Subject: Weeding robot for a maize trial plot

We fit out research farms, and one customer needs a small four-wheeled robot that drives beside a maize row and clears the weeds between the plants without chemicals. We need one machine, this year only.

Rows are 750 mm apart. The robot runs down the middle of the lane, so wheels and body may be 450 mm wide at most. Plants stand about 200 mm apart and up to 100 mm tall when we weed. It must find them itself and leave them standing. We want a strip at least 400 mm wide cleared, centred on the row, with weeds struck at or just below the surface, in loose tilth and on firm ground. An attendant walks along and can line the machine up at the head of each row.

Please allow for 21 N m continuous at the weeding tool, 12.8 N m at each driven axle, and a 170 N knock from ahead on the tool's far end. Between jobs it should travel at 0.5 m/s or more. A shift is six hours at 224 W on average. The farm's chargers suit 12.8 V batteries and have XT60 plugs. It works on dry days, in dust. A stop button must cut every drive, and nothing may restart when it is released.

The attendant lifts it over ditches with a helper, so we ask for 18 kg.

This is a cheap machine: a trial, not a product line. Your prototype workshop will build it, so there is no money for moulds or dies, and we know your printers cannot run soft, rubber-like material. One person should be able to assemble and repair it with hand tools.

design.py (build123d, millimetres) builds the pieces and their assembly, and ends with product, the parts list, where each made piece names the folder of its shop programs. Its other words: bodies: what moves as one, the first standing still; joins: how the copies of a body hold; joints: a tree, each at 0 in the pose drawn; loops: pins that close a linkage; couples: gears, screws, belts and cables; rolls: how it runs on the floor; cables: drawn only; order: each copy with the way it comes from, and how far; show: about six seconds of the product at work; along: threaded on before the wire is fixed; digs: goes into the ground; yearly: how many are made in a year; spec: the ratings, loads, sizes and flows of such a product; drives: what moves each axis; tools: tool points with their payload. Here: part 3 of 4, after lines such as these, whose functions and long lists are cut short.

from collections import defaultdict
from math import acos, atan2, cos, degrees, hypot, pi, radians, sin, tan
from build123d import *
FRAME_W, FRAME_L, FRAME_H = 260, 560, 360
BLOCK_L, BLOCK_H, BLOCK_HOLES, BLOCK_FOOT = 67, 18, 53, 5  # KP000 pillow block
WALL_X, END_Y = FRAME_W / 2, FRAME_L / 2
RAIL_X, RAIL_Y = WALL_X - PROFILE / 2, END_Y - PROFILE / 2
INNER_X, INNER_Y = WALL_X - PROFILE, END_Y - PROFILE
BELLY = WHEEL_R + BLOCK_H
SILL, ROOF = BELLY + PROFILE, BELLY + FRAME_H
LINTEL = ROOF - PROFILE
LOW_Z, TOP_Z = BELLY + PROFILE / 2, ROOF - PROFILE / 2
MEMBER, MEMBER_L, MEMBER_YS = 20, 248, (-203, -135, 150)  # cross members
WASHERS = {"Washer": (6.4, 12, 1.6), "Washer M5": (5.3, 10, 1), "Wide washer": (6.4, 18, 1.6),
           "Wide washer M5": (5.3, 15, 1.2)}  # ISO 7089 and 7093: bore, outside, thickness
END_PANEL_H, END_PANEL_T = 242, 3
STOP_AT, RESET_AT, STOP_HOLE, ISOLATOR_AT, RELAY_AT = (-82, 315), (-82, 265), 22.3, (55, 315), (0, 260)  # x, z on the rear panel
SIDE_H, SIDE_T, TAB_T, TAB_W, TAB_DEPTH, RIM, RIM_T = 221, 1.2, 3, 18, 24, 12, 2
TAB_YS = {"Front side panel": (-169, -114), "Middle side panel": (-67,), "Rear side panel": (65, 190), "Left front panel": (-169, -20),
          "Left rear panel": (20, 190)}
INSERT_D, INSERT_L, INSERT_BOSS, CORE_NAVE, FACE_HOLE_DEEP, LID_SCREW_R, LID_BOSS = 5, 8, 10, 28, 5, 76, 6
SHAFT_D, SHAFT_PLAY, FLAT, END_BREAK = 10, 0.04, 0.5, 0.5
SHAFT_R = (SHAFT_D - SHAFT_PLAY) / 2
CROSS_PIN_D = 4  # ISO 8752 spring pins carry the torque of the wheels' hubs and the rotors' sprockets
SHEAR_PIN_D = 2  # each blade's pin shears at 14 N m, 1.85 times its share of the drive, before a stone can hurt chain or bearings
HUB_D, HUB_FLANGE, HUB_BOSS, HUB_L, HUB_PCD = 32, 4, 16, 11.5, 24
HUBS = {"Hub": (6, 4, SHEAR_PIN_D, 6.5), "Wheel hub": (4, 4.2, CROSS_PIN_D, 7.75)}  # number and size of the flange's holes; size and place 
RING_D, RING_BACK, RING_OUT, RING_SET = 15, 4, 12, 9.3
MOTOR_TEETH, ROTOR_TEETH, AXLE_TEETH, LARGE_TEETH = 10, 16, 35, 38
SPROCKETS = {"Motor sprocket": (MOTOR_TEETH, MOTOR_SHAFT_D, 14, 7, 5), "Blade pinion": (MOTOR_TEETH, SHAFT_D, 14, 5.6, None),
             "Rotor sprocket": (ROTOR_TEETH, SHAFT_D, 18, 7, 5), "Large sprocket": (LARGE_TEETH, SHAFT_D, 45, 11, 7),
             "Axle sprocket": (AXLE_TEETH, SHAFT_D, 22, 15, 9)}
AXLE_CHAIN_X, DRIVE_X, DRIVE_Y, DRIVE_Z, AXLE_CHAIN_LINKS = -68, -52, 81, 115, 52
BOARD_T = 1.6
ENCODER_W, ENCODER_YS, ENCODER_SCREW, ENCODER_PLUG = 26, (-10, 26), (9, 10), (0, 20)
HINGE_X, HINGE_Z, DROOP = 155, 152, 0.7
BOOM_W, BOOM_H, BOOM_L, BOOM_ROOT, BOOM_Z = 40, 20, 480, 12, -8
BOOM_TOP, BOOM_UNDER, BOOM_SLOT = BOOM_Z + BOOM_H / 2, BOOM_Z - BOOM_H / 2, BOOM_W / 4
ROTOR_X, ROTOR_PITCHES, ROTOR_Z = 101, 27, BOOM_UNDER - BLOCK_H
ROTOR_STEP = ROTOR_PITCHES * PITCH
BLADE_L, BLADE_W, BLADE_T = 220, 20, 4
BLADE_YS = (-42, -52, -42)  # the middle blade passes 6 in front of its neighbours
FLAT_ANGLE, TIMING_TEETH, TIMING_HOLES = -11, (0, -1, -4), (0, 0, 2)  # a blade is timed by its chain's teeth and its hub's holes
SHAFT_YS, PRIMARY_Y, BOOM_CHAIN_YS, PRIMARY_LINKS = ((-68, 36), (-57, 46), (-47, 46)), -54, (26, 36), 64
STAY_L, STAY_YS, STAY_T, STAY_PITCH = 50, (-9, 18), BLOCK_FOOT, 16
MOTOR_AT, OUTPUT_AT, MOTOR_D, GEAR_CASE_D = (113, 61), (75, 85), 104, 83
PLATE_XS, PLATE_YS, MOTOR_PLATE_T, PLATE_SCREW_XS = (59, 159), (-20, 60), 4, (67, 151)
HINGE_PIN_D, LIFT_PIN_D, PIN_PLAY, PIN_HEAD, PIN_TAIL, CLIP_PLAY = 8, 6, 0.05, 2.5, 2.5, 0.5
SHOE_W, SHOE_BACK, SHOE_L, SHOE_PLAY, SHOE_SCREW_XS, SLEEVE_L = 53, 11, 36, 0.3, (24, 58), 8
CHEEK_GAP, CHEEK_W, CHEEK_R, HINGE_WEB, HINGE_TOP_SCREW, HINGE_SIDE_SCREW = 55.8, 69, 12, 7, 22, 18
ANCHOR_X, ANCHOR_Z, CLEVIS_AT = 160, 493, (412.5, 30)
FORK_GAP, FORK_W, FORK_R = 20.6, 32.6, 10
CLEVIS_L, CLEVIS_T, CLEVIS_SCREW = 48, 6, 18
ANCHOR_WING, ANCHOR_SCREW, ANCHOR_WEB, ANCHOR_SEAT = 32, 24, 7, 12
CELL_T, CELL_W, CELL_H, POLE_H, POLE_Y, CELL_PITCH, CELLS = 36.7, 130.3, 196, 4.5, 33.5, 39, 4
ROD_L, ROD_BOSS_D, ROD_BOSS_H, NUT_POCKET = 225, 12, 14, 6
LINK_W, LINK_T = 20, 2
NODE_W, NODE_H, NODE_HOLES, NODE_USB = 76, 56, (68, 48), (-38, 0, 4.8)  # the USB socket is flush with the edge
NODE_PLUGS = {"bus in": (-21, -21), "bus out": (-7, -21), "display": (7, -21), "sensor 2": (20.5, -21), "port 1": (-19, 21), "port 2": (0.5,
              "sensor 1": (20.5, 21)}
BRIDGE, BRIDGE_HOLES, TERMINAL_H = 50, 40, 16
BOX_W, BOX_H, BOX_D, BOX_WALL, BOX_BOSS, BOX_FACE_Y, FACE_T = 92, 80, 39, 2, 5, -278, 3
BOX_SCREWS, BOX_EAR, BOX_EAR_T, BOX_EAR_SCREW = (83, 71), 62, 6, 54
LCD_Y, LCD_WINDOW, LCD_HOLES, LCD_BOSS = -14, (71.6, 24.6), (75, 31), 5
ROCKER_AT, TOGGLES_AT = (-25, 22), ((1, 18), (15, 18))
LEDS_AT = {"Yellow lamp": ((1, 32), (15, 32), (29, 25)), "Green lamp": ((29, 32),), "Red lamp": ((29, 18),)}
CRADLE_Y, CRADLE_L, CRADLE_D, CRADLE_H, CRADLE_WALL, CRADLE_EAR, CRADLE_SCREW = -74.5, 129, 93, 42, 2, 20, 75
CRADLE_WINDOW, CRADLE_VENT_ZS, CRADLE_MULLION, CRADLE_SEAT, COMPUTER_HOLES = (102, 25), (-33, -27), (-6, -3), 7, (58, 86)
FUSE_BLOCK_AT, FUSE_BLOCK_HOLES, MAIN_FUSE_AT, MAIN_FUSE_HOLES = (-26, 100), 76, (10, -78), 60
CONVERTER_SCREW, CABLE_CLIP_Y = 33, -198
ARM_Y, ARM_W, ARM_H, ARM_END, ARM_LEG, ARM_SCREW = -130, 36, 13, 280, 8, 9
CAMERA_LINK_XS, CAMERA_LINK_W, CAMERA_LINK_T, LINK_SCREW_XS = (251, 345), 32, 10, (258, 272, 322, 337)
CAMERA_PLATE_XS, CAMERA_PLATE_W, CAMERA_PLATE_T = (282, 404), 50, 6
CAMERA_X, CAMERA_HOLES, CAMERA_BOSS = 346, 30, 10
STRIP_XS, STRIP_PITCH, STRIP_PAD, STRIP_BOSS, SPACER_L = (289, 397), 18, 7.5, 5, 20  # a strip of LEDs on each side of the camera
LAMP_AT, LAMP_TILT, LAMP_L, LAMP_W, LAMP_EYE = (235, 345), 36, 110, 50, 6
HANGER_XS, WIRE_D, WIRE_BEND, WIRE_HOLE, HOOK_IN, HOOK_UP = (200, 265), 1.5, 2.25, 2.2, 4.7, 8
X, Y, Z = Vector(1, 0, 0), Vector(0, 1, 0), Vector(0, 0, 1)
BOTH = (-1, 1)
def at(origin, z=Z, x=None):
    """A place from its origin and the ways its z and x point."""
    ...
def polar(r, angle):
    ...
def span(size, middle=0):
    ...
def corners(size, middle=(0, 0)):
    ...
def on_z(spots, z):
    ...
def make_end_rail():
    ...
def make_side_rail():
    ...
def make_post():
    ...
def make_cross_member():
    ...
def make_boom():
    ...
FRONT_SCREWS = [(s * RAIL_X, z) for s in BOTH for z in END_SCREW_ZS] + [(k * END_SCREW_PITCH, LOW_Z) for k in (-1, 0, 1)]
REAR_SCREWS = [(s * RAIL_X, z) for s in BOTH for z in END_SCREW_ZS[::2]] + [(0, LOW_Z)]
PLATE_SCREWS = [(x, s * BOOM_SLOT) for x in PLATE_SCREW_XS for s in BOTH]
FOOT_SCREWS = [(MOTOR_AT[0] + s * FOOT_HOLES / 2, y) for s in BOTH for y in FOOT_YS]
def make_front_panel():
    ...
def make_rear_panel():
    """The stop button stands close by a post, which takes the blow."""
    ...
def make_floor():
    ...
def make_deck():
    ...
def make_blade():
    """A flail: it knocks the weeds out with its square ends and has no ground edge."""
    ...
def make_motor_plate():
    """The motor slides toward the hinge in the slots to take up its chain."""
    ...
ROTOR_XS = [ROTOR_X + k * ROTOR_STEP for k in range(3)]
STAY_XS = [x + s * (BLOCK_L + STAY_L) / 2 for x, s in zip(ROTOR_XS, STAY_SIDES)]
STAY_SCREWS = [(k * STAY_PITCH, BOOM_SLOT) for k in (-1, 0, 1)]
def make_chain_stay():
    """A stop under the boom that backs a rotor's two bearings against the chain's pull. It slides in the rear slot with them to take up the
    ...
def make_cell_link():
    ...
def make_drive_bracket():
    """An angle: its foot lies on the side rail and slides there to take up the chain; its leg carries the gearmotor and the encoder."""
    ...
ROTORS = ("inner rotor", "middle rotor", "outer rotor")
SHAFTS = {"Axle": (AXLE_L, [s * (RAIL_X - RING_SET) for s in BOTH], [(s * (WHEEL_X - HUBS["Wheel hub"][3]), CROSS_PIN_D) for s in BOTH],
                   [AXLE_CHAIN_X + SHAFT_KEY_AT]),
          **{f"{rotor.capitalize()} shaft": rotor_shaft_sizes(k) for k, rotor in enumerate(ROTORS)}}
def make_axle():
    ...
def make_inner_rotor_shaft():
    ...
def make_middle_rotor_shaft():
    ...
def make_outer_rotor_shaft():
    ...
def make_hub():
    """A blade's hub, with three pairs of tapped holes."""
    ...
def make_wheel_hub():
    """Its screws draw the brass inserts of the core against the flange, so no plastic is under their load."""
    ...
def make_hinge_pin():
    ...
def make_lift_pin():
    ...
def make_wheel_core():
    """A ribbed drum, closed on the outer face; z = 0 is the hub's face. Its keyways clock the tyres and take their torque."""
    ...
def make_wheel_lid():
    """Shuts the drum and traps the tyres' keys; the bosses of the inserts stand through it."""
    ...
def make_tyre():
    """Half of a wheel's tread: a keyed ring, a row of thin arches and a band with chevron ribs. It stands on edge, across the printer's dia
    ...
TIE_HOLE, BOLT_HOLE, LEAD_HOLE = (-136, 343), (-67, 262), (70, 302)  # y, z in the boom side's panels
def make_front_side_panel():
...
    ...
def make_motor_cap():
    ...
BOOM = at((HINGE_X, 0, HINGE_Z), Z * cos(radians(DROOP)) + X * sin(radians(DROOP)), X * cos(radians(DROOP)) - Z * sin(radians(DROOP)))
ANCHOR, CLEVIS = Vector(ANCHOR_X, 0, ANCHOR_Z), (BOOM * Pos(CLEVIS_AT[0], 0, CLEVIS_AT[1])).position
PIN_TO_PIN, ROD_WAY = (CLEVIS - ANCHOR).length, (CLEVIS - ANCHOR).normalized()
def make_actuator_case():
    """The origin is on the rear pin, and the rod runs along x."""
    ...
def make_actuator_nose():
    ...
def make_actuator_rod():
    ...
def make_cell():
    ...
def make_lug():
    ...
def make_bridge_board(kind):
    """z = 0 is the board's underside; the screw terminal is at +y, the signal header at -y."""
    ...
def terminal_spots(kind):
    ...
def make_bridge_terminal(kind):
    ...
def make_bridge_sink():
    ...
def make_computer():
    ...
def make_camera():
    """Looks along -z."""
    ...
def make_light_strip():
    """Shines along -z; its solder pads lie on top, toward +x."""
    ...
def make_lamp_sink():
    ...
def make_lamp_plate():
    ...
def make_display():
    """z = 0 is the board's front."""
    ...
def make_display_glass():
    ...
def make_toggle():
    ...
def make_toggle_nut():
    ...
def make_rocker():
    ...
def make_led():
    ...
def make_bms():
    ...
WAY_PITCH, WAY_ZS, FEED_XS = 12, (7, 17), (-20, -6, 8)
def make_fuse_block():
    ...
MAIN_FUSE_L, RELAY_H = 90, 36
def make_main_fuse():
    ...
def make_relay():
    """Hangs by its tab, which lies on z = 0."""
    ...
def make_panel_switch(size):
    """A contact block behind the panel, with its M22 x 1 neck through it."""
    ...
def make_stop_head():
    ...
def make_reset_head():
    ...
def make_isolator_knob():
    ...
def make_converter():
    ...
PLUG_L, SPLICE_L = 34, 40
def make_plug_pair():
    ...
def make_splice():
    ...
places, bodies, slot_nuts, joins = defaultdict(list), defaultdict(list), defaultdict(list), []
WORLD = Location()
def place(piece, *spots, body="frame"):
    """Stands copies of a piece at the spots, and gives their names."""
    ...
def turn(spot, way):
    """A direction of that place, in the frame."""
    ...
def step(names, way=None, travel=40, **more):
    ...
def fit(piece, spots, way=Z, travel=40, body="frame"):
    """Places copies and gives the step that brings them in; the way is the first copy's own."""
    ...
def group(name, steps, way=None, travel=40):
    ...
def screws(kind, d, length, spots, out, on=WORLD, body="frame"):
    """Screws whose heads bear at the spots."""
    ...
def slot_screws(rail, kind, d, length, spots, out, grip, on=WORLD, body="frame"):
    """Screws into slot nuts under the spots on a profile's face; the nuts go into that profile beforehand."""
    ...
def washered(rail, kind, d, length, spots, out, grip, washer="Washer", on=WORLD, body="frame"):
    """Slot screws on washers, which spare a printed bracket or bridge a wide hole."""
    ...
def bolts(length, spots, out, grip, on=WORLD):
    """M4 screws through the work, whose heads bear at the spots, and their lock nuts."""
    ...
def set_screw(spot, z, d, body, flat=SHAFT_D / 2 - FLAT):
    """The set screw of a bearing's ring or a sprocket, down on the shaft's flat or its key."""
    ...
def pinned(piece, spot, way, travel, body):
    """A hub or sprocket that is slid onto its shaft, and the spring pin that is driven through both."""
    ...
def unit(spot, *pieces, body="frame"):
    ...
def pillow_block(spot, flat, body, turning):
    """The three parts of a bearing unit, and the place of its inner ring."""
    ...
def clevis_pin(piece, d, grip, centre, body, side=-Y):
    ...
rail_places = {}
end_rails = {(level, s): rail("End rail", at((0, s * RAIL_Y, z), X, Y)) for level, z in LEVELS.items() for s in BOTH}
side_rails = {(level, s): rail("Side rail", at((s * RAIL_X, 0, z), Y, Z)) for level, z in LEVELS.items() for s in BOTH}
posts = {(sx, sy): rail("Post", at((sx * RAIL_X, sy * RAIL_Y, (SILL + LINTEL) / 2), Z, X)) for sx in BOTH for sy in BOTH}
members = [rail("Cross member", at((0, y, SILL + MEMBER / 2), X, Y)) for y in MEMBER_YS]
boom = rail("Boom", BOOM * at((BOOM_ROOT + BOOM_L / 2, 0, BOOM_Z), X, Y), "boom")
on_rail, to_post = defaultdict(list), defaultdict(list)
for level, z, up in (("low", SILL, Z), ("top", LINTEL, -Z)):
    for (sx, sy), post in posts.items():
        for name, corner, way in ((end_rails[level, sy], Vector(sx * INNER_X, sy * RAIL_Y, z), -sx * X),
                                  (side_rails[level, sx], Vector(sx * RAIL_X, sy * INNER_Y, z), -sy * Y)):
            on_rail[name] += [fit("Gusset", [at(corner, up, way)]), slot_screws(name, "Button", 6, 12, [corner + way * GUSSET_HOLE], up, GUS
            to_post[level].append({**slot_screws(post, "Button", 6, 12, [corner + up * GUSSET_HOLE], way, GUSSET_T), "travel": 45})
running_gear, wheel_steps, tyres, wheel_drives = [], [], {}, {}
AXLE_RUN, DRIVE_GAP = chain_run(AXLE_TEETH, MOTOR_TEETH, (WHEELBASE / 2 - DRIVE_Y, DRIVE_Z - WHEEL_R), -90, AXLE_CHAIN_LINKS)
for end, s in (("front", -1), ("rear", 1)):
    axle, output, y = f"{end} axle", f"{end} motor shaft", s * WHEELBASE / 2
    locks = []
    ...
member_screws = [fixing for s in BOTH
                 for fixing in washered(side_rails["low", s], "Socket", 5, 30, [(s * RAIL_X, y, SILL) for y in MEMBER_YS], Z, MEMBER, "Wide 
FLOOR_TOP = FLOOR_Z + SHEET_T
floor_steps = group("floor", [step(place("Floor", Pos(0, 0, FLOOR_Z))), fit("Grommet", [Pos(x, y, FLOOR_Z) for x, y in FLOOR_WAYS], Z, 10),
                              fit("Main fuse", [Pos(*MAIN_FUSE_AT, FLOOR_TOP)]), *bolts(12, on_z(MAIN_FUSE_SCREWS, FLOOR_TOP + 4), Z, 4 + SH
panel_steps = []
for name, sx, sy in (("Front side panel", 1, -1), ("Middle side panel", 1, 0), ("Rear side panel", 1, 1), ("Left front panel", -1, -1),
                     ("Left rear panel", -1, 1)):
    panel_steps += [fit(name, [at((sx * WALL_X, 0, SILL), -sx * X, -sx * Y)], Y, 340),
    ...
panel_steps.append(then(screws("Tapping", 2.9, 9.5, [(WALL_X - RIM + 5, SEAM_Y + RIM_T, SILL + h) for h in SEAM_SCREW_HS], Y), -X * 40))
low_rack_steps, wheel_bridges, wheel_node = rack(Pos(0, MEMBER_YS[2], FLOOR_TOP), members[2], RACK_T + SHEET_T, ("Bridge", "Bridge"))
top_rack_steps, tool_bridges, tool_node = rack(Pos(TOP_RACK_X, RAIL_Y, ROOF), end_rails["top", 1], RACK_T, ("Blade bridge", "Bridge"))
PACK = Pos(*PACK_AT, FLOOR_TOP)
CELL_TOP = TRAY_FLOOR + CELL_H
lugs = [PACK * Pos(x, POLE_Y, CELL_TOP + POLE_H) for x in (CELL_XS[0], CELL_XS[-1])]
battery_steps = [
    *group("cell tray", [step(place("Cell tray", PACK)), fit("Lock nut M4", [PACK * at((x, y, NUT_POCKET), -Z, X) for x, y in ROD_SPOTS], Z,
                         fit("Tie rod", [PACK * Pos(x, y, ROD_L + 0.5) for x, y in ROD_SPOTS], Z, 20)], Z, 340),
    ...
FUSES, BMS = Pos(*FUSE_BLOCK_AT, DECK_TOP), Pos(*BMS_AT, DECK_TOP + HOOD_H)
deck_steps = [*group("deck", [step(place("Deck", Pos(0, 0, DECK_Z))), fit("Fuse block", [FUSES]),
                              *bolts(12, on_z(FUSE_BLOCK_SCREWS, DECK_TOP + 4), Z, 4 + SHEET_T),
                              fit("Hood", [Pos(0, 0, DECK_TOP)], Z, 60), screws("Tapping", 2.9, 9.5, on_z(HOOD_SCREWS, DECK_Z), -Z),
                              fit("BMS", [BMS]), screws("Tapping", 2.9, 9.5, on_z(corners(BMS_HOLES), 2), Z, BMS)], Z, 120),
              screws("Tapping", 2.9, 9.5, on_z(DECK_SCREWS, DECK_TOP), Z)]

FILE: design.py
# Computer and display, hung under the top rails
CRADLE = Pos(WALL_X, CRADLE_Y, LINTEL)
COMPUTER = CRADLE * Pos(COMPUTER_X, 0, CRADLE_SEAT - CRADLE_H)
on_rail[side_rails["top", 1]] += [
    *group("computer", [step(place("Computer cradle", CRADLE)), fit("Computer", [COMPUTER], Z, 50),
                        screws("Tapping", 2.2, 6.5, on_z(corners(COMPUTER_HOLES), BOARD_T), Z, COMPUTER)], -Z),
    slot_screws(side_rails["top", 1], "Socket", 5, 12, [(RAIL_X, CRADLE_Y + s * CRADLE_SCREW, LINTEL) for s in BOTH], -Z, 6)]
FACE = at((0, BOX_FACE_Y, LINTEL - BOX_H / 2), -Y, X)
BOX = FACE * Pos(0, 0, -FACE_T - BOX_D)
LCD, central_node = FACE * Pos(0, LCD_Y, -FACE_T - LCD_BOSS), BOX * Pos(0, 0, BOX_BOSS)
face = place("Display face", FACE)
leds = {name: fit(name, [FACE * Pos(x, y, -FACE_T - 1) for x, y in spots], -Z, 12) for name, spots in LEDS_AT.items()}
joins += [[name, face[0], "glue"] for lamps in leds.values() for name in lamps["put"]]
joins.append(["Rocker switch-1", face[0], "snap"])
display_steps = [
    *group("display box", [step(place("Display box", BOX)), fit("Node board", [central_node]),
                           screws("Tapping", 2.9, 6.5, on_z(corners(NODE_HOLES), BOARD_T), Z, central_node)], -Y, 60),
    slot_screws(end_rails["top", -1], "Socket", 5, 12, [(s * BOX_EAR_SCREW, -RAIL_Y, LINTEL) for s in BOTH], -Z, BOX_EAR_T),
    *group("display face", [step(face), step(unit(LCD, "Display", "Display glass"), Y, 20),
                            screws("Tapping", 2.2, 6.5, on_z(corners(LCD_HOLES), -BOARD_T), -Z, LCD), *leds.values(),
                            fit("Rocker switch", [FACE * Pos(*ROCKER_AT)], Z, 25),
                            fit("Toggle switch", [FACE * Pos(x, y) * Rot(0, 0, 90) for x, y in TOGGLES_AT], -Z, 25),
                            fit("Toggle nut", [FACE * Pos(x, y) for x, y in TOGGLES_AT], Z, 20)], -Y),
    screws("Tapping", 2.9, 9.5, on_z(corners(BOX_SCREWS), 0), Z, FACE)]
CONVERTER = Pos(0, -RAIL_Y, ROOF)
converter_steps = [fit("Converter", [CONVERTER]),
                   slot_screws(end_rails["top", -1], "Button", 5, 10, [(s * CONVERTER_SCREW, -RAIL_Y, ROOF) for s in BOTH], Z, 3)]

# End panels
REAR = at((0, END_Y + END_PANEL_T, BELLY), -Y, X)
STOP, RESET, ISOLATOR = (at((x, END_Y, z), Y, X) for x, z in (STOP_AT, RESET_AT, ISOLATOR_AT))
RELAY = at((RELAY_AT[0], END_Y, RELAY_AT[1]), -Y, X)
end_steps = [fit("Front panel", [at((0, -END_Y, BELLY), -Y, X)]),
             *group("rear panel", [step(place("Rear panel", REAR)), fit("Stop contact", [STOP], -Z), fit("Stop button", [STOP * Pos(0, 0, END_PANEL_T)]),
                                   fit("Reset contact", [RESET], -Z), fit("Reset button", [RESET * Pos(0, 0, END_PANEL_T)]),
                                   fit("Isolator", [ISOLATOR], -Z), fit("Isolator knob", [ISOLATOR * Pos(0, 0, END_PANEL_T)]), fit("Relay", [RELAY]),
                                   *bolts(14, [(0, 0, -END_PANEL_T)], -Z, 4 + END_PANEL_T, RELAY)], Y, 60)]
for s, spots, kind, d in ((-1, FRONT_SCREWS, "Socket", 6), (1, REAR_SCREWS, "Button", 5)):
    for name, x in ((posts[-1, s], -RAIL_X), (posts[1, s], RAIL_X), (end_rails["low", s], None)):
        end_steps.append(slot_screws(name, kind, d, 10, [(u, s * END_Y, z) for u, z in spots if (z == LOW_Z if x is None else u == x)], s * Y, END_PANEL_T))

# Boom
UP, ALONG = turn(BOOM, Z), turn(BOOM, X)
shoe = place("Boom shoe", BOOM, body="boom")
bushes = [fit("Bush", [BOOM * at((0, s * SHOE_W / 2, 0), s * Y)], Z, 15, "boom") for s in BOTH]
sleeves = [fit("Sleeve", [BOOM * at(spot, out) for spot in spots], Z, 12, "boom") for spots, out in SHOE_SLEEVES]
joins += [[name, shoe[0], "press"] for pressed in bushes + sleeves for name in pressed["put"]]  # in reamed seats; the bracket's cheeks trap the bushes' flanges
on_boom = lambda kind, length, spots, out, grip: slot_screws(boom, kind, 5, length, spots, out, grip, BOOM, "boom")

washered_on_boom = lambda spots, out, grip: washered(boom, "Socket", 5, 12, spots, out, grip, "Washer M5", BOOM, "boom")
MOTOR = BOOM * Pos(MOTOR_AT[0], 0, MOTOR_AT[1])
FLATS = [FLAT_ANGLE + k * 360 / ROTOR_TEETH for k in TIMING_TEETH]
PRIMARY_RUN, OUTPUT_GAP = chain_run(LARGE_TEETH, MOTOR_TEETH, (OUTPUT_AT[0] - ROTOR_X, OUTPUT_AT[1] - ROTOR_Z), FLATS[0], PRIMARY_LINKS)
BOOM_RUN, _ = chain_run(ROTOR_TEETH, ROTOR_TEETH, (ROTOR_STEP, 0), FLATS[0], 2 * ROTOR_PITCHES + ROTOR_TEETH)


def on_shaft(x, y, z, way, angle):
    """A place on a shaft across the boom; the angle runs from the boom's length toward its top."""
    u, v = polar(1, angle)
    return BOOM * at((x, y, z), way, (u, 0, v))


boom_steps = [*group("boom shoe", [step(shoe), *bushes, *sleeves], -ALONG, 60),
              *[on_boom("Socket", 14, spots, out, SLEEVE_L) for spots, out in SHOE_SLEEVES],
              fit("Boom clevis", [BOOM * Pos(CLEVIS_AT[0], 0, CLEVIS_AT[1])], body="boom"),
              *washered_on_boom(on_z(corners((2 * CLEVIS_SCREW, 2 * BOOM_SLOT), (CLEVIS_AT[0], 0)), BOOM_TOP), Z, CLEVIS_T),
              fit("Motor plate", [BOOM * Pos(0, 0, BOOM_TOP)], body="boom"),
              on_boom("Socket", 10, on_z(PLATE_SCREWS, BOOM_TOP), Z, MOTOR_PLATE_T)]
OUTPUT_SHAFT = on_shaft(OUTPUT_AT[0], OUTPUT_FACE, OUTPUT_AT[1], -Y, OUTPUT_GAP)
blade_motor = unit(MOTOR, "Gear housing", "Motor can", "Motor cap", body="boom") + place("Blade motor shaft", OUTPUT_SHAFT, body="blade motor shaft")
blade_pinion = fit("Blade pinion", [on_shaft(OUTPUT_AT[0], PRIMARY_Y, OUTPUT_AT[1], Y, OUTPUT_GAP)], -Z, 20, "blade motor shaft")
boom_steps += [step(blade_motor, UP, 60), screws("Button", 5, 10, on_z(FOOT_SCREWS, BOOM_TOP), -Z, BOOM, "boom"), blade_pinion,
               fit("Washer", [OUTPUT_SHAFT * Pos(0, 0, PINION_FACE)], Z, 10, "blade motor shaft"),
               fit("Thin nut M6", [OUTPUT_SHAFT * Pos(0, 0, PINION_FACE + WASHERS["Washer"][2])], Z, 10, "blade motor shaft")]
rotor_sprockets, blades = defaultdict(list), []
for k, (rotor, x, flat) in enumerate(zip(ROTORS, ROTOR_XS, FLATS)):
    shaft = on_shaft(x, sum(SHAFT_YS[k]) / 2, ROTOR_Z, Y, flat)
    locks = []
    for s, seat in zip(BOTH, (SHAFT_R, SHAFT_D / 2 - FLAT)):  # the shaft has no flat in the front bearing, where the first chain bends it most
        names, ring = pillow_block(BOOM * at((x, s * BOOM_SLOT, ROTOR_Z), s * Y, -s * X), turn(shaft, X), "boom", rotor)
        boom_steps += [step(names, -UP), *washered_on_boom([(x + j * BLOCK_HOLES / 2, s * BOOM_SLOT, BOOM_UNDER) for j in BOTH], -Z, BLOCK_FOOT)]
        locks.append(set_screw(ring, RING_SET, 3, rotor, seat))
    hub, blade = on_shaft(x, BLADE_YS[k], ROTOR_Z, Y, flat), on_shaft(x, BLADE_YS[k], ROTOR_Z, -Y, flat - 90 + 360 / HUBS["Hub"][0] * TIMING_HOLES[k])
    blades.append(fit("Blade", [blade], Z, 30, rotor))
    boom_steps += [fit(f"{rotor.capitalize()} shaft", [shaft], -Z, 100, rotor), *locks, *pinned("Hub", hub, -Z, 45, rotor), blades[-1],
                   screws("Pan", 4, 8, [(s * HUB_PCD / 2, 0, BLADE_T) for s in BOTH], Z, blade, rotor)]
    for j, y in enumerate(BOOM_CHAIN_YS):
        if k - j in (0, 1):
            boom_steps += pinned("Rotor sprocket", on_shaft(x, y, ROTOR_Z, Y, flat), Z, 40, rotor)
            rotor_sprockets[j] += boom_steps[-2]["put"]
blade_wheel, pin = pinned("Large sprocket", on_shaft(ROTOR_X, PRIMARY_Y, ROTOR_Z, -Y, FLATS[0]), Z, 30, ROTORS[0])
primary_chain = place("Primary chain", on_shaft(ROTOR_X, PRIMARY_Y, ROTOR_Z, -Y, 0), body="boom")
boom_chains = place("Boom chain", *[on_shaft(x, y, ROTOR_Z, -Y, 0) for x, y in zip(ROTOR_XS, BOOM_CHAIN_YS)], body="boom")
boom_steps += [blade_wheel, pin, step(primary_chain + boom_chains, in_place="opened")]
for x in STAY_XS:  # from the hinge outward, each pair of bearings is slid until its chain is taut, set square to the boom, and backed by its stay
    boom_steps += [fit("Chain stay", [BOOM * Pos(x, 0, BOOM_UNDER - STAY_T)], -Z, 20, "boom"),
                   on_boom("Button", 10, [(x + u, v, BOOM_UNDER) for u, v in STAY_SCREWS], -Z, STAY_T)]

# Hinge and lift
HINGE = Vector(HINGE_X, 0, HINGE_Z)
hinge_steps = [fit("Hinge bracket", [Pos(HINGE)], X, 60),
               *washered(side_rails["low", 1], "Socket", 6, 25, [(RAIL_X, s * HINGE_TOP_SCREW, SILL) for s in BOTH], Z, HINGE_Z + CHEEK_R - SILL),
               *washered(side_rails["low", 1], "Button", 6, 16, [(WALL_X, s * HINGE_SIDE_SCREW, LOW_Z) for s in BOTH], X, HINGE_WEB, "Wide washer")]
ACTUATOR = at(ANCHOR, ROD_WAY.cross(Y), ROD_WAY)
actuator = unit(ACTUATOR, "Actuator case", "Actuator nose", body="actuator") + place("Actuator rod", ACTUATOR, body="rod")
lift_steps = [*clevis_pin("Hinge pin", HINGE_PIN_D, CHEEK_W, HINGE, "frame"),
              fit("Actuator anchor", [Pos(ANCHOR)], X),
              *washered(side_rails["top", 1], "Socket", 6, 20, [(RAIL_X, 0, ROOF)], Z, ANCHOR_SEAT),
              *washered(side_rails["top", 1], "Button", 6, 16, [(WALL_X, s * ANCHOR_SCREW, TOP_Z) for s in BOTH], X, ANCHOR_WEB),
              step(actuator, turn(ACTUATOR, Z), 80),
              *clevis_pin("Lift pin", LIFT_PIN_D, FORK_W, ANCHOR, "frame"), *clevis_pin("Lift pin", LIFT_PIN_D, FORK_W, CLEVIS, "boom", Y)]

# Camera arm and lamp
ARM = Pos(0, ARM_Y, ROOF)
PLATE = ARM * Pos(0, 0, ARM_H)
CAMERA = PLATE * Pos(CAMERA_X, 0, -CAMERA_PLATE_T - CAMERA_BOSS)
STRIP_Z = -CAMERA_PLATE_T - STRIP_BOSS - SPACER_L
strips = [PLATE * Pos(x, 0, STRIP_Z) * Rot(0, 0, a) for x, a in zip(STRIP_XS, (0, 180))]
LAMP = Pos(LAMP_AT[0], ARM_Y, LAMP_AT[1]) * Rot(0, -LAMP_TILT, 0)
arm, lamp = place("Camera arm", ARM), unit(LAMP, "Lamp heat sink", "Lamp plate")
hangers = [name for piece, x in zip(("Long hanger", "Short hanger"), HANGER_XS) for name in place(piece, at((x, ARM_Y, HANGER_TOP), X, Y))]
joins += [[name, other, "linked"] for name in hangers for other in (arm[0], lamp[0])]
joins.append([lamp[1], lamp[0], "glue"])  # the LED plate lies on thermal adhesive
link_screws = [(x, 0, CAMERA_LINK_T) for x in LINK_SCREW_XS]
camera_steps = [
    *group("camera arm", [step(arm), fit("Camera link", [PLATE]), *bolts(30, link_screws[:2], Z, CAMERA_LINK_T + ARM_H, PLATE),
                          fit("Camera plate", [PLATE], -Z), *bolts(25, link_screws[2:], Z, CAMERA_LINK_T + CAMERA_PLATE_T, PLATE),
                          fit("Camera", [CAMERA], -Z), screws("Tapping", 2.2, 6.5, on_z(corners((CAMERA_HOLES, CAMERA_HOLES)), -BOARD_T), -Z, CAMERA),
                          fit("Spacer", [PLATE * Pos(x, y, -CAMERA_PLATE_T - STRIP_BOSS) for x, y in STRIP_SCREWS], -Z), fit("Light strip", strips, -Z),
                          screws("Tapping", 2.9, 32, on_z(STRIP_SCREWS, STRIP_Z - BOARD_T), -Z, PLATE)], Z, 60),
    slot_screws(side_rails["top", 1], "Socket", 5, 16, [(RAIL_X, y, ROOF) for y in span(2 * ARM_SCREW, ARM_Y)], Z, ARM_LEG),
    slot_screws(side_rails["top", 1], "Socket", 5, 16, [(WALL_X, y, TOP_Z) for y in span(2 * ARM_SCREW, ARM_Y)], X, ARM_LEG),
    step(lamp, -Y, 80), step(hangers, in_place="threaded")]

# Plugs and lever splices of the harness: three are stuck down with foam tape, two hang on their leads
SUPPLY_PLUG, CHARGE_PLUG = at((RAIL_X, -243, ROOF), Z, Y), at((72, -168, 391), X, (0, 3, 1))
RAIL_SPLICE, LIFT_SPLICE, LAMP_SPLICE = at((WALL_X - 5, -156, ROOF), Z, X), at((WALL_X - 2, 12, ANCHOR_Z + FORK_R), Z, Y), at((166, -146, 445), -Y, (-1, 0, 3))
plugs, splices = place("Plug pair", SUPPLY_PLUG, CHARGE_PLUG), place("Lever splice", RAIL_SPLICE, LIFT_SPLICE, LAMP_SPLICE)
joins += [[plugs[0], side_rails["top", 1], "glue"], [splices[0], side_rails["top", 1], "glue"],
          [splices[1], "Actuator anchor-1", "glue"]]
harness_steps = [step(plugs[:1] + splices[:2], Z, 20), step(plugs[1:], X, 90), step(splices[2:], -Y, 40),
                 fit("Cable clip", [at((WALL_X, CABLE_CLIP_Y, TOP_Z), X, Y)], Z, 10)]
joins.append(["Cable clip-1", side_rails["top", 1], "snap"])


def loaded(name, way=None, travel=40, more=()):
    """A profile with its sprung slot nuts pushed to their places, and what is screwed to it on the bench."""
    length = {"End": FRAME_W, "Side": 2 * INNER_Y, "Post": LINTEL - SILL, "Cross": MEMBER_L, "Boom": BOOM_L}[name.split("-")[0].split()[0]]
    return group(f"{name} with nuts", [step([name]), step(slot_nuts[name], turn(rail_places[name], Z), length + 10), *on_rail[name], *more], way, travel)


order = [*loaded(side_rails["low", -1]), *loaded(end_rails["low", -1], -Y), *loaded(side_rails["low", 1], X), *loaded(end_rails["low", 1], Y),
         *[s for post in posts.values() for s in loaded(post, Z, 60)], *to_post["low"], *running_gear,
         *[s for member in members for s in loaded(member, Z, 340)], *member_screws, *floor_steps, *panel_steps, *hinge_steps, *low_rack_steps, *battery_steps,
         *deck_steps,
         *[s for name in (side_rails["top", -1], side_rails["top", 1], end_rails["top", -1], end_rails["top", 1]) for s in loaded(name, Z, 60)],
         *to_post["top"],
         *display_steps, *converter_steps, *top_rack_steps, *end_steps, *loaded(boom, X, 120, boom_steps), *lift_steps, *camera_steps, *wheel_steps,
         *harness_steps]

# ---------------------------------------------------------------- harness
# Pack, 12.8 V 105 Ah: 17.5 A on average, 35 A in heavy going, 57 A with every drive at its rating, 92 A for the seconds of their peaks.
#   10 mm2 silicone: plus -> 80 A gPV fuse -> 100 A isolator; minus -> 100 A BMS (five balance leads, thermistor) -> negative bus of the fuse block.
# Motor rail, 12.8 V: isolator -> 100 A relay -> bus A:
#   25 A fuse, 2.5 mm2 -> bridge 1 -> front gearmotor (13 A, peak 25);  the same -> bridge 2 -> rear gearmotor;
#   40 A, 6 mm2 -> blade bridge -> blade motor (26 A, peak 37; the bridge loses 4 W, and its current sense tells the tool node of a jam);
#   5 A, 1 mm2 -> bridge 4 -> lever splice -> actuator (its limit switches end the stroke, its potentiometer tells the tool node the depth).
# Logic rail, 12.8 V: isolator -> 6 mm2 -> bus B: 5 A fuse -> XT60 -> converter;  2 A -> lever splices -> lamp and the two LED strips.
# Stop: the 2 A fuse -> stop button -> reset button, with the relay's holding contact across it -> relay coil. The stop cuts all four bridges, and
#   the drives run down against their gears; letting it out starts nothing. Its second contact goes to the tool node, and the relay's mirror contact
#   to the central node, which clear every command and see a welded relay.
# 5 V, 5 A, from the converter: computer (camera on its ribbon, USB to the central node), central node (display, five lamps, three switches),
#   and on over the bus to the wheel node (bridges 1 and 2, both encoders) and the tool node (blade bridge, bridge 4), which has a plus lead of its own too.
# The three nodes share one board, so some of their sockets stay empty.
# The XT60 over the cells is for the charger: on 6 mm2, plus behind the fuse, minus on the BMS's protected end.
# Signal leads between boards have several cores and end in JST XH plugs; the ties that hold the harness to the rails are left out
cables = []
MAIN, HEAVY, BRANCH, LIGHT_LEAD, SIGNAL, HOOKUP = 6, 4.4, 3.4, 2.2, 2.8, 0.8


def port(spot, point=(0, 0, 0), way=Z, reach=20, body="frame"):
    """A terminal, and the point to which its lead runs straight."""
    start = (spot * Pos(point)).position
    return [(body, start), (body, start + turn(spot, way) * reach)]


def knot(v):
    """A point of a lead's way with the body that carries it: the frame, unless one is named."""
    return v if isinstance(v, tuple) and len(v) == 2 else ("frame", Vector(v))


def lead(d, colour, start, via, end):
    """A lead from one terminal to another, rounded as widely as its corners allow."""
    knots = [*start, *map(knot, via), *end[::-1]]
    points = [p for _, p in knots]
    runs = [b - a for a, b in zip(points, points[1:])]
    ways = [run.normalized() for run in runs]
    bends = [0, *[tan(radians(a.get_angle(b)) / 2) + 1e-6 for a, b in zip(ways, ways[1:])], 0]
    room = [0.98 * run.length / (a + b) for run, a, b in zip(runs, bends, bends[1:])]
    through = [(knots[0][0], points[0], ways[0])]
    for k in range(1, len(points) - 1):
        radius, a, b = min(room[k - 1], room[k]), ways[k - 1], ways[k]
        cut = radius * bends[k]
        middle = points[k] + (b - a) * (cut / 2 / (1 + hypot(1, bends[k])) * hypot(1, bends[k]))
        for p, way in ((points[k] - a * cut, a), (middle, (a + b).normalized()), (points[k] + b * cut, b)):
            if (p - through[-1][1]).length > d and (p - points[-1]).length > d:
                through.append((knots[k][0], p, way))
    through.append((knots[-1][0], points[-1], ways[-1]))
    cables.append({"d": d, "finish": f"{colour} rubber", "through": [[body, [round(v, 2) for v in p], [round(v, 4) for v in way]] for body, p, way in through]})


def pair(d, start, via, end, apart, colours=("red", "black")):
    """Two leads side by side; start and end hold both terminals."""
    for k, colour in enumerate(colours):
        lead(d, colour, start[k], [(body, p + Vector(apart) * k) for body, p in map(knot, via)], end[k])


def both_poles(spot, point, way, apart, reach, body="frame"):
    return [port(spot, Vector(point) + Vector(apart) * s / 2, way, reach, body) for s in BOTH]


def fused(way, reaches):
    """Plus and minus of one way of the fuse block."""
    return [port(FUSES, (-30, (way - 2.5) * WAY_PITCH, z), -X, reach) for z, reach in zip(WAY_ZS[::-1], reaches)]


def screw_terminals(bridge, first, reach, kind="Bridge"):
    return [port(bridge, spot, Z, reach + 4 * k) for k, spot in enumerate(on_z(terminal_spots(kind), TERMINAL_H - 2)[first:first + 2])]


def header(bridge, reach, x=0):
    return port(bridge, (x, -20.5, 16), Z, reach)


def socket(node, name, reach, pin=0):
    return port(node, (NODE_PLUGS[name][0] + 2.5 * pin, NODE_PLUGS[name][1], BOARD_T), Z, reach)


def feed(k, reach):
    return port(FUSES, (FEED_XS[k], 44, 14), Y, reach)


def splice_end(spot, s, reach):
    return both_poles(spot, (s * SPLICE_L / 2, 0, 5.5), s * X, (0, 6, 0), reach)


def plug_end(spot, s, reach):
    return both_poles(spot, (s * PLUG_L / 2, 0, 4), s * X, (0, 7, 0), reach)


MAIN_FUSE = Pos(*MAIN_FUSE_AT, FLOOR_TOP)
behind = lambda spot, x, y, reach: port(spot, (x, y, -34), -Z, reach)
relay_blade = lambda x, y, reach: port(RELAY, (x, y, RELAY_H), Z, reach)
fuse_end = lambda s, y, z, reach: port(MAIN_FUSE, (s * MAIN_FUSE_L / 2, y, z), s * X, reach)

# Pack, fuse, isolator and relay
lead(MAIN, "red", port(lugs[1], (0, 23, 4.2), Y, 31), [(88, MAIN_FUSE_AT[1], 300)], fuse_end(1, 0, 19, 33))
lead(MAIN, "red", fuse_end(-1, 0, 19, 24), [(-40, -30, 290)], behind(ISOLATOR, -10, 0, 60))
lead(MAIN, "red", behind(ISOLATOR, 10, 9, 45), [], relay_blade(11, -19, 42))
lead(MAIN, "red", relay_blade(-11, -19, 22), [(-32, 230, 356)], feed(1, 86))
lead(HEAVY, "red", behind(ISOLATOR, 10, -9, 22), [], feed(2, 84))
lead(MAIN, "blue", port(lugs[0], (0, 23, 4.2), Y, 45), [(25, -15, 380), (15, 22, 392)], port(BMS, (-5, -44, 6.5), -Y, 48))
lead(MAIN, "black", port(BMS, (0, 44, 6.5), Y, 50), [], feed(0, 72))
taps = [(CELL_XS[0], 1, 7), *[(x, s, LINK_W / 2) for x, s in zip(DIVIDER_XS, (-1, 1, -1))], (CELL_XS[-1], 1, 7)]
for k, (x, s, rim) in enumerate(taps):
    tap = port(PACK, (x, s * (POLE_Y - rim), CELL_TOP + POLE_H + LINK_T / 2), -s * Y, 18)
    lead(1.4, "red" if k else "black", tap, [tap[1][1] + Z * 20, (-36 + 2 * k, -40, 400), (-36 + 2 * k, 30, 424)], port(BMS, (-31, -22 - 3 * k, 6.5), -X, 26 - 2 * k))
charge = both_poles(CHARGE_PLUG, (0, 0, 4), X, (0, 7, 0), 26)
lead(1.6, "white", port(PACK, (CELL_XS[1], 15, CELL_TOP), Z, 26), [(-40, -40, 402), (-39, 30, 424)], port(BMS, (-31, -18, 6.5), -X, 28))
lead(HEAVY, "red", charge[0], [(56, -92, 394), (0, -50, 260), (-64, -50, 230)], fuse_end(-1, 9, 11, 34))
lead(HEAVY, "black", charge[1], [(62, -92, 398), (72, 20, 392), (72, 196, 404)], port(BMS, (16, 44, 6.5), Y, 30))

# Stop, reset and the relay's holding contact
lead(LIGHT_LEAD, "red", port(FUSES, (-30, WAY_PITCH / 2 + 3, WAY_ZS[1]), -X, 42), [(-98, 120, 318)], behind(STOP, -7, 6, 26))
lead(LIGHT_LEAD, "yellow", behind(STOP, 7, 6, 20), [], behind(RESET, 7, -6, 20))
lead(LIGHT_LEAD, "yellow", behind(RESET, 7, -3, 30), [], relay_blade(-16, -47, 34))
lead(LIGHT_LEAD, "orange", behind(RESET, 7, 6, 20), [], relay_blade(-14, -33, 20))
lead(LIGHT_LEAD, "orange", relay_blade(-6, -47, 16), [], relay_blade(-8, -33, 16))
lead(LIGHT_LEAD, "black", relay_blade(14, -33, 16), [(28, 238, 300), (-49, 238, 350)], port(FUSES, (-23, 44, 7), Y, 92))
for pin, colour in enumerate(("black", "white")):
    lead(1.4, colour, behind(STOP, 14 * pin - 7, -6, 22), [(-76 + 2 * pin, 222, 440), (-60 + 2 * pin, 204, 536)], socket(tool_node, "sensor 2", 44 + 2 * pin, pin))

# Wheel drives
for k, (bridge, s) in enumerate(zip(wheel_bridges, BOTH)):
    x = bridge.position.X
    pair(BRANCH, fused(k, (38, 27)), [(-94, 70 + 12 * k, 315)], screw_terminals(bridge, 0, 62 - 10 * k), (10, 0, 8))
    tabs = [port(WORLD, (DRIVE_X + DRIVE_L + 2, s * (DRIVE_Y + y), DRIVE_Z), X, reach) for y, reach in ((-15, 14), (15, 22))]
    pair(BRANCH, tabs, [(78, s * 35, DRIVE_Z), (78, s * 35, 255)], screw_terminals(bridge, 2, 40), (4.5, 0, 0))
    lead(SIGNAL, "grey", socket(wheel_node, f"port {k + 1}", 80 - 14 * k), [], header(bridge, 36 - 14 * k))
    for pin, colour in enumerate(("red", "black", "yellow"), -1):
        plug = port(wheel_drives["front" if s < 0 else "rear"]["sensor"], (ENCODER_PLUG[0] + 2.5 * pin, ENCODER_PLUG[1], 0), Z, 16 - 2 * s * pin)
        x = plug[1][1].X
        lead(1.2, colour, plug, [(x, s * (DRIVE_Y - ENCODER_PLUG[1]), 138), (x, s * 3, 138), (x, s * 3, 222 + 2 * pin)],
             socket(wheel_node, f"sensor {2 - k}", 36 + 2 * pin, pin))

# Blade motor and actuator: their leads hang slack over the hinges
pair(HEAVY, fused(5, (24, 36)), [(-80, 150, 470), (30, 205, 545)], screw_terminals(tool_bridges[0], 0, 28, "Blade bridge"), (-6, 3, 3))
pair(LIGHT_LEAD, fused(4, (24, 36)), [(-80, 135, 480), (0, 200, 560)], screw_terminals(tool_bridges[1], 0, 26), (-5, 2, 2))
pair(HEAVY, screw_terminals(tool_bridges[0], 2, 22, "Blade bridge"),
     [(139, 278, 556), (135, 278, 400), (137, 278, 290), (205, 170, 250), ("boom", (BOOM * Pos(128, 100, 70)).position)],
     both_poles(MOTOR, (8, CAN_YS[1] + 8, -38), Y, (6, 0, 0), 36, "boom"), (4.6, 1, 0))
pair(LIGHT_LEAD, screw_terminals(tool_bridges[1], 2, 22), [(95, 150, 545), (125, 95, 535)], splice_end(LIFT_SPLICE, 1, 26), (0, 0, 3), ("red", "blue"))
pair(LIGHT_LEAD, splice_end(LIFT_SPLICE, -1, 26), [(150, -52, 524)], both_poles(ACTUATOR, (26, -20, 30), -Y, (0, 0, 5), 30, "actuator"), (0, -1, 3),
     ("yellow", "orange"))
lead(2.4, "grey", port(ACTUATOR, (26, 20, 20), Y, 30, "actuator"), [(150, 90, 528), (60, 170, 546)], socket(tool_node, "sensor 1", 62))
for k, colour in enumerate(("orange", "yellow")):
    lead(LIGHT_LEAD, colour, socket(tool_node, "port 1", 34 + 2.4 * k, 2 * k - 1),
         [(-10, 214 - 2.4 * k, 524), (66 - 2.4 * k, 214, 524), (74 - 2.4 * k, 218, 601 + 2.4 * k)], header(tool_bridges[0], 66 + 2.4 * k, 2.4 * k + 2))
for k, colour in enumerate(("blue", "white")):
    lead(LIGHT_LEAD, colour, socket(tool_node, "port 2", 76 - 8 * k, 2 * k - 1), [], header(tool_bridges[1], 34 - 8 * k, -2.4 * k))

pair(LIGHT_LEAD, fused(3, (24, 36)), [(-80, 90, 450), (20, -120, 490)], splice_end(RAIL_SPLICE, -1, 40), (-3, -2, 0))
pair(LIGHT_LEAD, splice_end(RAIL_SPLICE, 1, 8.5), [], splice_end(LAMP_SPLICE, 1, 6), (0, 0, 0))
pair(LIGHT_LEAD, splice_end(LAMP_SPLICE, -1, 12), [(170, -150, 340)], both_poles(LAMP, (-LAMP_L / 2, -17, 1.3), -X, (0, 4, 0), 14), (0, 3, 0),
     ("black", "black"))
for end in (Vector(166, -147, TIE_HOLE[1]), (LAMP * Pos(-LAMP_L / 2 + 16, 0, 9)).position):
    lead(1.6, "black", port(WORLD, (WALL_X - SIDE_T, TIE_HOLE[0], TIE_HOLE[1]), X, 8), [], [("frame", end)])
pads = lambda strip, s, reach: both_poles(strip, (STRIP_PAD, s * STRIP_PITCH, 0), Z, (1.8, 0, 0), reach)
pair(1.6, both_poles(RAIL_SPLICE, (SPLICE_L / 2, 0, 9), X, (0, 6, 0), 10), [(215, -156, 500), (262, -152, 516)], pads(strips[0], -1, 58), (0, 2, 0),
     ("red", "white"))
for start, end, top, colour in zip(pads(strips[0], 1, 32), pads(strips[1], -1, 32), (26, 22), ("red", "white")):
    lead(1.6, colour, start, [start[1][1] + Z * top, end[1][1] + Z * top], end)

# 5 V and data
WINDOW_Z = LINTEL - 5.5
window = lambda x: [(x, -215, WINDOW_Z), (x, -265, WINDOW_Z)]
pair(LIGHT_LEAD, fused(2, (24, 36)), [(-80, 70, 440), (40, -170, 484)], plug_end(SUPPLY_PLUG, 1, 30), (-3, -2, 0))
pair(LIGHT_LEAD, plug_end(SUPPLY_PLUG, -1, 14), [], both_poles(CONVERTER, (27, -6, 12), X, (0, 4, 0), 30), (0, 0, 0), ("black", "black"))
pair(LIGHT_LEAD, both_poles(CONVERTER, (0, 15, 8), Y, (5, 0, 0), 40), [(0, -150, 430)], both_poles(COMPUTER, (-39.5, -30, 9), -X, (0, 4, 0), 40), (3, 0, 0))
pair(1.6, both_poles(CONVERTER, (20, 15, 14), Y, (3, 0, 0), 14), [(-20, -232, 512), (-90, -228, 500), (-92, -205, 450), *window(-14)],
     [socket(central_node, "bus in", 12, k) for k in (-1.5, -0.5)], (1.8, 0, 0))
lead(2.4, "grey", socket(central_node, "bus out", 12), [*window(-8)[::-1], (-50, -120, 420), (-75, -20, 380), (-80, 40, 260)], socket(wheel_node, "bus in", 50))
for pin, colour in enumerate(("black", "white")):  # the relay's mirror contact
    lead(1.4, colour, relay_blade(6 + 10 * pin, -47, 26), [(-60, 220 + 2 * pin, 250), (-66, 220 + 2 * pin, 432), (-92, 150, 434 + 2 * pin), (-92, -170, 434 + 2 * pin),
                                                           *window(6 + 2 * pin)], socket(central_node, "sensor 2", 14, pin))
lead(2.4, "black", port(COMPUTER, (-39.5, 10, 9), -X, 50), [(-58, -205, 412)], port(central_node, NODE_USB, -X, 20))
pair(SIGNAL, [socket(wheel_node, "bus out", 60 + 4 * k, 2 * k - 1) for k in range(2)],
     [(80, LEAD_HOLE[0], LEAD_HOLE[1] - 1.5), (128, LEAD_HOLE[0], LEAD_HOLE[1] - 1.5), (143, LEAD_HOLE[0], LEAD_HOLE[1] - 1.5), (141, 165, 372),
      (105, 205, 405), (-60, 200, 470)],
     [socket(tool_node, "bus in", 44 + 4 * k, 2 * k - 1) for k in range(2)], (0, 0, 3), ("black", "black"))
lead(LIGHT_LEAD, "red", port(CONVERTER, (27, 8, 12), X, 30), [(142, -280, 494), (133, -245, TOP_Z), (133, -169, TOP_Z), (160, -161, 492), (150, -120, 500),
                                                              (100, -40, 500), (60, 150, 520)], socket(tool_node, "bus out", 40, -1.5))
for k in range(-3, 4):
    up, across = Z * 1.8 * k, Y * 1.8 * k
    lead(1.8, "#c9ced8", port(COMPUTER, Vector(30, -21, 19) + up * 0.9, X, 40),
         [Vector(188, -100, 464) + up, Vector(262, -100, 459) + up, Vector(325, -98, 443) + up * 0.6 + across * 0.6, Vector(378, -112, 450) + across],
         port(CAMERA, Vector(19, 0, 1.2) + across, X, 18))

# Display box
lead(1.4, "grey", socket(central_node, "display", 6), [], port(LCD, (7, 11, -BOARD_T - 3), -Z, 5.5))
lamp_spots = [spot for spots in LEDS_AT.values() for spot in spots]
for (x, y), (name, pin) in zip(lamp_spots, (("port 1", -0.5), ("port 1", 0.5), ("port 2", -0.5), ("port 2", 0.5), ("port 2", 1.5))):
    for s, colour in zip(BOTH, ("yellow", "black")):
        lead(HOOKUP, colour, socket(central_node, name, 4, pin if s < 0 else -1.5), [], port(FACE, (x + s * 1.25, y, -FACE_T - 5), -Z, 14))
for (x, y), name, pins in zip((ROCKER_AT, *TOGGLES_AT), ("port 1", "port 2", "sensor 1"), ((2.5, -1.5), (2.5, -1.5), (1, 0))):
    for s, colour, pin in zip(BOTH, ("white", "black"), pins):
        lead(HOOKUP, colour, socket(central_node, name, 3, pin), [],
             port(FACE, (x + 2.5 * s, y, -17.1) if name == "port 1" else (x, y + 2 * s - 2, -18), -Z, 3))


def copies(shape, piece):
    return [spot * shape for spot in places[piece]]


if __name__ == "__main__":
    assembly = Compound(children=[
        *copies(make_end_rail(), "End rail"),  # End rail

        *copies(make_side_rail(), "Side rail"),  # Side rail
        *copies(make_post(), "Post"),  # Post
        *copies(make_cross_member(), "Cross member"),  # Cross member
        *copies(make_boom(), "Boom"),  # Boom
        *copies(make_gusset(), "Gusset"),  # Gusset
        *copies(make_block_housing(), "Block housing"),  # Block housing
        *copies(make_block_insert(), "Block insert"),  # Block insert
        *copies(make_block_ring(), "Block ring"),  # Block ring
        *copies(make_sprocket("Large sprocket"), "Large sprocket"),  # Large sprocket
        *copies(make_axle(), "Axle"),  # Axle
        *copies(make_key(), "Key"),  # Key
        *copies(make_sprocket("Axle sprocket"), "Axle sprocket"),  # Axle sprocket
        *copies(make_encoder_holder(), "Encoder holder"),  # Encoder holder
        *copies(make_encoder_board(), "Encoder board"),  # Encoder board
        *copies(make_drive_motor(), "Drive motor"),  # Drive motor
        *copies(make_drive_motor_shaft(), "Drive motor shaft"),  # Drive motor shaft
        *copies(make_sprocket("Motor sprocket"), "Motor sprocket"),  # Motor sprocket
        *copies(make_magnet(), "Magnet"),  # Magnet
        *copies(make_drive_bracket(), "Drive bracket"),  # Drive bracket
        *copies(make_chain(AXLE_RUN), "Axle chain"),  # Axle chain
        *copies(make_hub(), "Hub"),  # Hub
        *copies(make_wheel_hub(), "Wheel hub"),  # Wheel hub
        *copies(make_wheel_core(), "Wheel core"),  # Wheel core
        *copies(make_tube(INSERT_D, 4, INSERT_L), "Insert M4"),  # Insert M4
        *copies(make_tyre(), "Tyre"),  # Tyre
        *copies(make_wheel_lid(), "Wheel lid"),  # Wheel lid
        *copies(make_floor(), "Floor"),  # Floor
        *copies(make_grommet(), "Grommet"),  # Grommet
        *copies(make_main_fuse(), "Main fuse"),  # Main fuse
        *copies(make_front_side_panel(), "Front side panel"),  # Front side panel
        *copies(make_middle_side_panel(), "Middle side panel"),  # Middle side panel
        *copies(make_rear_side_panel(), "Rear side panel"),  # Rear side panel
        *copies(make_left_front_panel(), "Left front panel"),  # Left front panel
        *copies(make_left_rear_panel(), "Left rear panel"),  # Left rear panel
        *copies(make_rack(), "Rack"),  # Rack
        *copies(make_bridge_board("Bridge"), "Bridge board"),  # Bridge board
        *copies(make_bridge_terminal("Bridge"), "Bridge terminal"),  # Bridge terminal
        *copies(make_bridge_sink(), "Bridge heat sink"),  # Bridge heat sink
        *copies(make_bridge_board("Blade bridge"), "Blade bridge board"),  # Blade bridge board
        *copies(make_bridge_terminal("Blade bridge"), "Blade bridge terminal"),  # Blade bridge terminal
        *copies(make_bridge_sink(), "Blade bridge heat sink"),  # Blade bridge heat sink
        *copies(make_node_board(), "Node board"),  # Node board
        *copies(make_cell_tray(), "Cell tray"),  # Cell tray
        *copies(make_tube(4, 0, ROD_L), "Tie rod"),  # Tie rod
        *copies(make_cell(), "Cell"),  # Cell
        *copies(make_cell_clamp(), "Cell clamp"),  # Cell clamp
        *copies(make_cell_link(), "Cell link"),  # Cell link
        *copies(make_lug(), "Cable lug"),  # Cable lug
        *copies(make_pole_cover(), "Pole cover"),  # Pole cover
        *copies(make_deck(), "Deck"),  # Deck
        *copies(make_fuse_block(), "Fuse block"),  # Fuse block
        *copies(make_hood(), "Hood"),  # Hood
        *copies(make_bms(), "BMS"),  # BMS
        *copies(make_computer_cradle(), "Computer cradle"),  # Computer cradle
        *copies(make_computer(), "Computer"),  # Computer
        *copies(make_display_face(), "Display face"),  # Display face
        *copies(make_led(), "Yellow lamp"),  # Yellow lamp
        *copies(make_led(), "Green lamp"),  # Green lamp
        *copies(make_led(), "Red lamp"),  # Red lamp
        *copies(make_display_box(), "Display box"),  # Display box
        *copies(make_display(), "Display"),  # Display
        *copies(make_display_glass(), "Display glass"),  # Display glass
        *copies(make_rocker(), "Rocker switch"),  # Rocker switch
        *copies(make_toggle(), "Toggle switch"),  # Toggle switch
        *copies(make_toggle_nut(), "Toggle nut"),  # Toggle nut
        *copies(make_converter(), "Converter"),  # Converter
        *copies(make_front_panel(), "Front panel"),  # Front panel
        *copies(make_rear_panel(), "Rear panel"),  # Rear panel
        *copies(make_panel_switch(30), "Stop contact"),  # Stop contact
        *copies(make_stop_head(), "Stop button"),  # Stop button
        *copies(make_panel_switch(30), "Reset contact"),  # Reset contact
        *copies(make_reset_head(), "Reset button"),  # Reset button
        *copies(make_panel_switch(40), "Isolator"),  # Isolator
        *copies(make_isolator_knob(), "Isolator knob"),  # Isolator knob
        *copies(make_relay(), "Relay"),  # Relay
        *copies(make_boom_shoe(), "Boom shoe"),  # Boom shoe
        *copies(make_bush(), "Bush"),  # Bush
        *copies(make_sleeve(), "Sleeve"),  # Sleeve
        *copies(make_boom_clevis(), "Boom clevis"),  # Boom clevis
        *copies(make_motor_plate(), "Motor plate"),  # Motor plate
        *copies(make_gear_housing(), "Gear housing"),  # Gear housing
        *copies(make_motor_can(), "Motor can"),  # Motor can
        *copies(make_motor_cap(), "Motor cap"),  # Motor cap
        *copies(make_blade_motor_shaft(), "Blade motor shaft"),  # Blade motor shaft
        *copies(make_sprocket("Blade pinion"), "Blade pinion"),  # Blade pinion
        *copies(make_blade(), "Blade"),  # Blade
        *copies(make_inner_rotor_shaft(), "Inner rotor shaft"),  # Inner rotor shaft
        *copies(make_sprocket("Rotor sprocket"), "Rotor sprocket"),  # Rotor sprocket
        *copies(make_middle_rotor_shaft(), "Middle rotor shaft"),  # Middle rotor shaft
        *copies(make_outer_rotor_shaft(), "Outer rotor shaft"),  # Outer rotor shaft
        *copies(make_chain_stay(), "Chain stay"),  # Chain stay
        *copies(make_chain(PRIMARY_RUN), "Primary chain"),  # Primary chain
        *copies(make_chain(BOOM_RUN), "Boom chain"),  # Boom chain
        *copies(make_hinge_bracket(), "Hinge bracket"),  # Hinge bracket
        *copies(make_actuator_case(), "Actuator case"),  # Actuator case
        *copies(make_actuator_nose(), "Actuator nose"),  # Actuator nose
        *copies(make_actuator_rod(), "Actuator rod"),  # Actuator rod
        *copies(make_hinge_pin(), "Hinge pin"),  # Hinge pin
        *copies(make_actuator_anchor(), "Actuator anchor"),  # Actuator anchor
        *copies(make_lift_pin(), "Lift pin"),  # Lift pin
        *copies(make_camera_arm(), "Camera arm"),  # Camera arm
        *copies(make_lamp_sink(), "Lamp heat sink"),  # Lamp heat sink
        *copies(make_lamp_plate(), "Lamp plate"),  # Lamp plate
        *copies(make_long_hanger(), "Long hanger"),  # Long hanger
        *copies(make_short_hanger(), "Short hanger"),  # Short hanger
        *copies(make_camera_link(), "Camera link"),  # Camera link
        *copies(make_camera_plate(), "Camera plate"),  # Camera plate
        *copies(make_camera(), "Camera"),  # Camera
        *copies(make_tube(5, 3.1, SPACER_L), "Spacer"),  # Spacer
        *copies(make_light_strip(), "Light strip"),  # Light strip
        *copies(make_plug_pair(), "Plug pair"),  # Plug pair
        *copies(make_splice(), "Lever splice"),  # Lever splice
        *copies(make_cable_clip(), "Cable clip"),  # Cable clip
        *copies(make_button_screw(4, 10), "Button screw M4x10"),  # Button screw M4x10
        *copies(make_button_screw(5, 10), "Button screw M5x10"),  # Button screw M5x10
        *copies(make_button_screw(5, 12), "Button screw M5x12"),  # Button screw M5x12
        *copies(make_button_screw(6, 12), "Button screw M6x12"),  # Button screw M6x12
        *copies(make_button_screw(6, 16), "Button screw M6x16"),  # Button screw M6x16
        *copies(make_button_screw(6, 8), "Button screw M6x8"),  # Button screw M6x8
        *copies(make_clip(HINGE_PIN_D), "E-clip 6"),  # E-clip 6
        *copies(make_clip(LIFT_PIN_D), "E-clip 4"),  # E-clip 4
        *copies(make_lock_nut(4), "Lock nut M4"),  # Lock nut M4
        *copies(make_thin_nut(), "Thin nut M6"),  # Thin nut M6
        *copies(make_pan_screw(4, 8), "Pan screw M4x8"),  # Pan screw M4x8
        *copies(make_set_screw(3, 3), "Set screw M3x3"),  # Set screw M3x3
        *copies(make_set_screw(4, 4), "Set screw M4x4"),  # Set screw M4x4
        *copies(make_slot_nut(20, 5), "Slot nut 20 M5"),  # Slot nut 20 M5
        *copies(make_slot_nut(30, 5), "Slot nut 30 M5"),  # Slot nut 30 M5
        *copies(make_slot_nut(30, 6), "Slot nut 30 M6"),  # Slot nut 30 M6
        *copies(make_socket_screw(4, 12), "Socket screw M4x12"),  # Socket screw M4x12
        *copies(make_socket_screw(4, 14), "Socket screw M4x14"),  # Socket screw M4x14
        *copies(make_socket_screw(4, 25), "Socket screw M4x25"),  # Socket screw M4x25
        *copies(make_socket_screw(4, 30), "Socket screw M4x30"),  # Socket screw M4x30
        *copies(make_socket_screw(5, 10), "Socket screw M5x10"),  # Socket screw M5x10
        *copies(make_socket_screw(5, 12), "Socket screw M5x12"),  # Socket screw M5x12
        *copies(make_socket_screw(5, 14), "Socket screw M5x14"),  # Socket screw M5x14
        *copies(make_socket_screw(5, 16), "Socket screw M5x16"),  # Socket screw M5x16
        *copies(make_socket_screw(5, 30), "Socket screw M5x30"),  # Socket screw M5x30
        *copies(make_socket_screw(6, 10), "Socket screw M6x10"),  # Socket screw M6x10
        *copies(make_socket_screw(6, 20), "Socket screw M6x20"),  # Socket screw M6x20
        *copies(make_socket_screw(6, 25), "Socket screw M6x25"),  # Socket screw M6x25
        *copies(make_spring_pin(SHEAR_PIN_D, 16), "Spring pin 2x16"),  # Spring pin 2x16
        *copies(make_spring_pin(CROSS_PIN_D, 16), "Spring pin 4x16"),  # Spring pin 4x16
        *copies(make_spring_pin(CROSS_PIN_D, 18), "Spring pin 4x18"),  # Spring pin 4x18
        *copies(make_spring_pin(CROSS_PIN_D, 45), "Spring pin 4x45"),  # Spring pin 4x45
        *copies(make_tapping_screw(2.2, 6.5), "Tapping screw 2.2x6.5"),  # Tapping screw 2.2x6.5
        *copies(make_tapping_screw(2.9, 6.5), "Tapping screw 2.9x6.5"),  # Tapping screw 2.9x6.5
        *copies(make_tapping_screw(2.9, 13), "Tapping screw 2.9x13"),  # Tapping screw 2.9x13
        *copies(make_tapping_screw(2.9, 32), "Tapping screw 2.9x32"),  # Tapping screw 2.9x32
        *copies(make_tapping_screw(2.9, 9.5), "Tapping screw 2.9x9.5"),  # Tapping screw 2.9x9.5
        *copies(make_washer("Washer"), "Washer"),  # Washer
        *copies(make_washer("Washer M5"), "Washer M5"),  # Washer M5
        *copies(make_washer("Wide washer"), "Wide washer"),  # Wide washer
        *copies(make_washer("Wide washer M5"), "Wide washer M5"),  # Wide washer M5
    ])

GREY, DARK, BLACK, ANODISED, STEEL = "#8d9096 plastic", "#55565a plastic", "black plastic", "aluminium", "zinc steel"
MADE = {
    **{name: ("aluminium 6063-T6", ANODISED) for name in ("End rail", "Side rail", "Post", "Cross member", "Boom")},
    **{name: ("ABS", BLACK) for name in ("Front panel", "Rear panel", "Floor", "Deck")},
    **{name: ("PLA", GREY) for name in (*TAB_YS, "Wheel core")},
    "Wheel lid": ("PLA", DARK), "Tyre": ("PA12", "#606064 plastic"),
    **{name: ("PETG", GREY) for name in ("Computer cradle", "Hood", "Cell clamp")},
    "Cell tray": ("PA12", GREY),
    "Pole cover": ("PETG", "#22357a plastic"),
    **{name: ("PETG", DARK) for name in ("Boom clevis", "Actuator anchor")},
    **{name: ("PA12", DARK) for name in ("Hinge bracket", "Boom shoe")},
    **{name: ("PA12", BLACK) for name in ("Camera arm", "Camera link", "Camera plate")},
    **{name: ("PETG", BLACK) for name in ("Rack", "Display box", "Display face", "Encoder holder")},
    **{name: ("stainless steel 420", "stainless steel") for name in SHAFTS},
    **{name: ("free-cutting steel 11SMnPb30", STEEL) for name in ("Hub", "Hinge pin", "Lift pin")},
    "Wheel hub": ("aluminium 7075-T6", ANODISED),
    **{name: ("aluminium 5052-H32", "aluminium") for name in ("Drive bracket", "Chain stay")},
    **{name: ("mild steel S235", "dark green paint") for name in ("Long hanger", "Short hanger")},
    **{name: ("FR4", "green plastic") for name in ("Node board", "Encoder board")},
    **{name: ("wear steel 450 HB", "dark grey paint") for name in ("Blade", "Motor plate")},
    "Cell link": ("copper", "tin")}


def thread(d, start, way, length, male=False, pitch=None):
    return {"male": male, "d": d, "pitch": pitch or {3: 0.5, 4: 0.7, 5: 0.8, 6: 1}[d], "from": list(start), "to": list(Vector(start) + way * length)}


def bought(name, finish, material, grams, *threads):
    return {"bought": name, "finish": finish, "material": material, "grams": grams, **({"threads": list(threads)} if threads else {})}


def sprocket(name, grams, fixing, set_screw_from=0):
    teeth, bore, hub, _, set_at = SPROCKETS[name]
    threads = [thread(4, (hub / 2, 0, set_at), -X, hub / 2 - set_screw_from)] if set_screw_from else []
    return bought(f"sprocket 25H {teeth} teeth, bore {bore} with {fixing}", "steel", "steel C45", grams, *threads)


PILLOW, DRIVE = "pillow block bearing KP000", "planetary gearmotor 775, 12 V 120 W, 27:1"
GEARMOTOR = "offset geared DC motor 12 V 250 W, 9.78:1, 12 mm shaft"
LIFTER = "linear actuator 12 V 36 W, 200 N, 200 mm stroke, with limit switches and position potentiometer"
BLADE_BRIDGE = "MOSFET H-bridge module 12 V, 40 A continuous, 80 A peak, 3 milliohm, with current sense and terminals for 6 mm2"
H_BRIDGE, LIGHT, SCREEN = "H-bridge module BTS7960, 43 A", "LED work lamp 12 V 6 W", "LCD module 16 x 2 with I2C port, 5 V"
BOUGHT = {
    "Gusset": bought("corner bracket 3030, 35 x 35 x 28", "aluminium", "aluminium A380", 22),
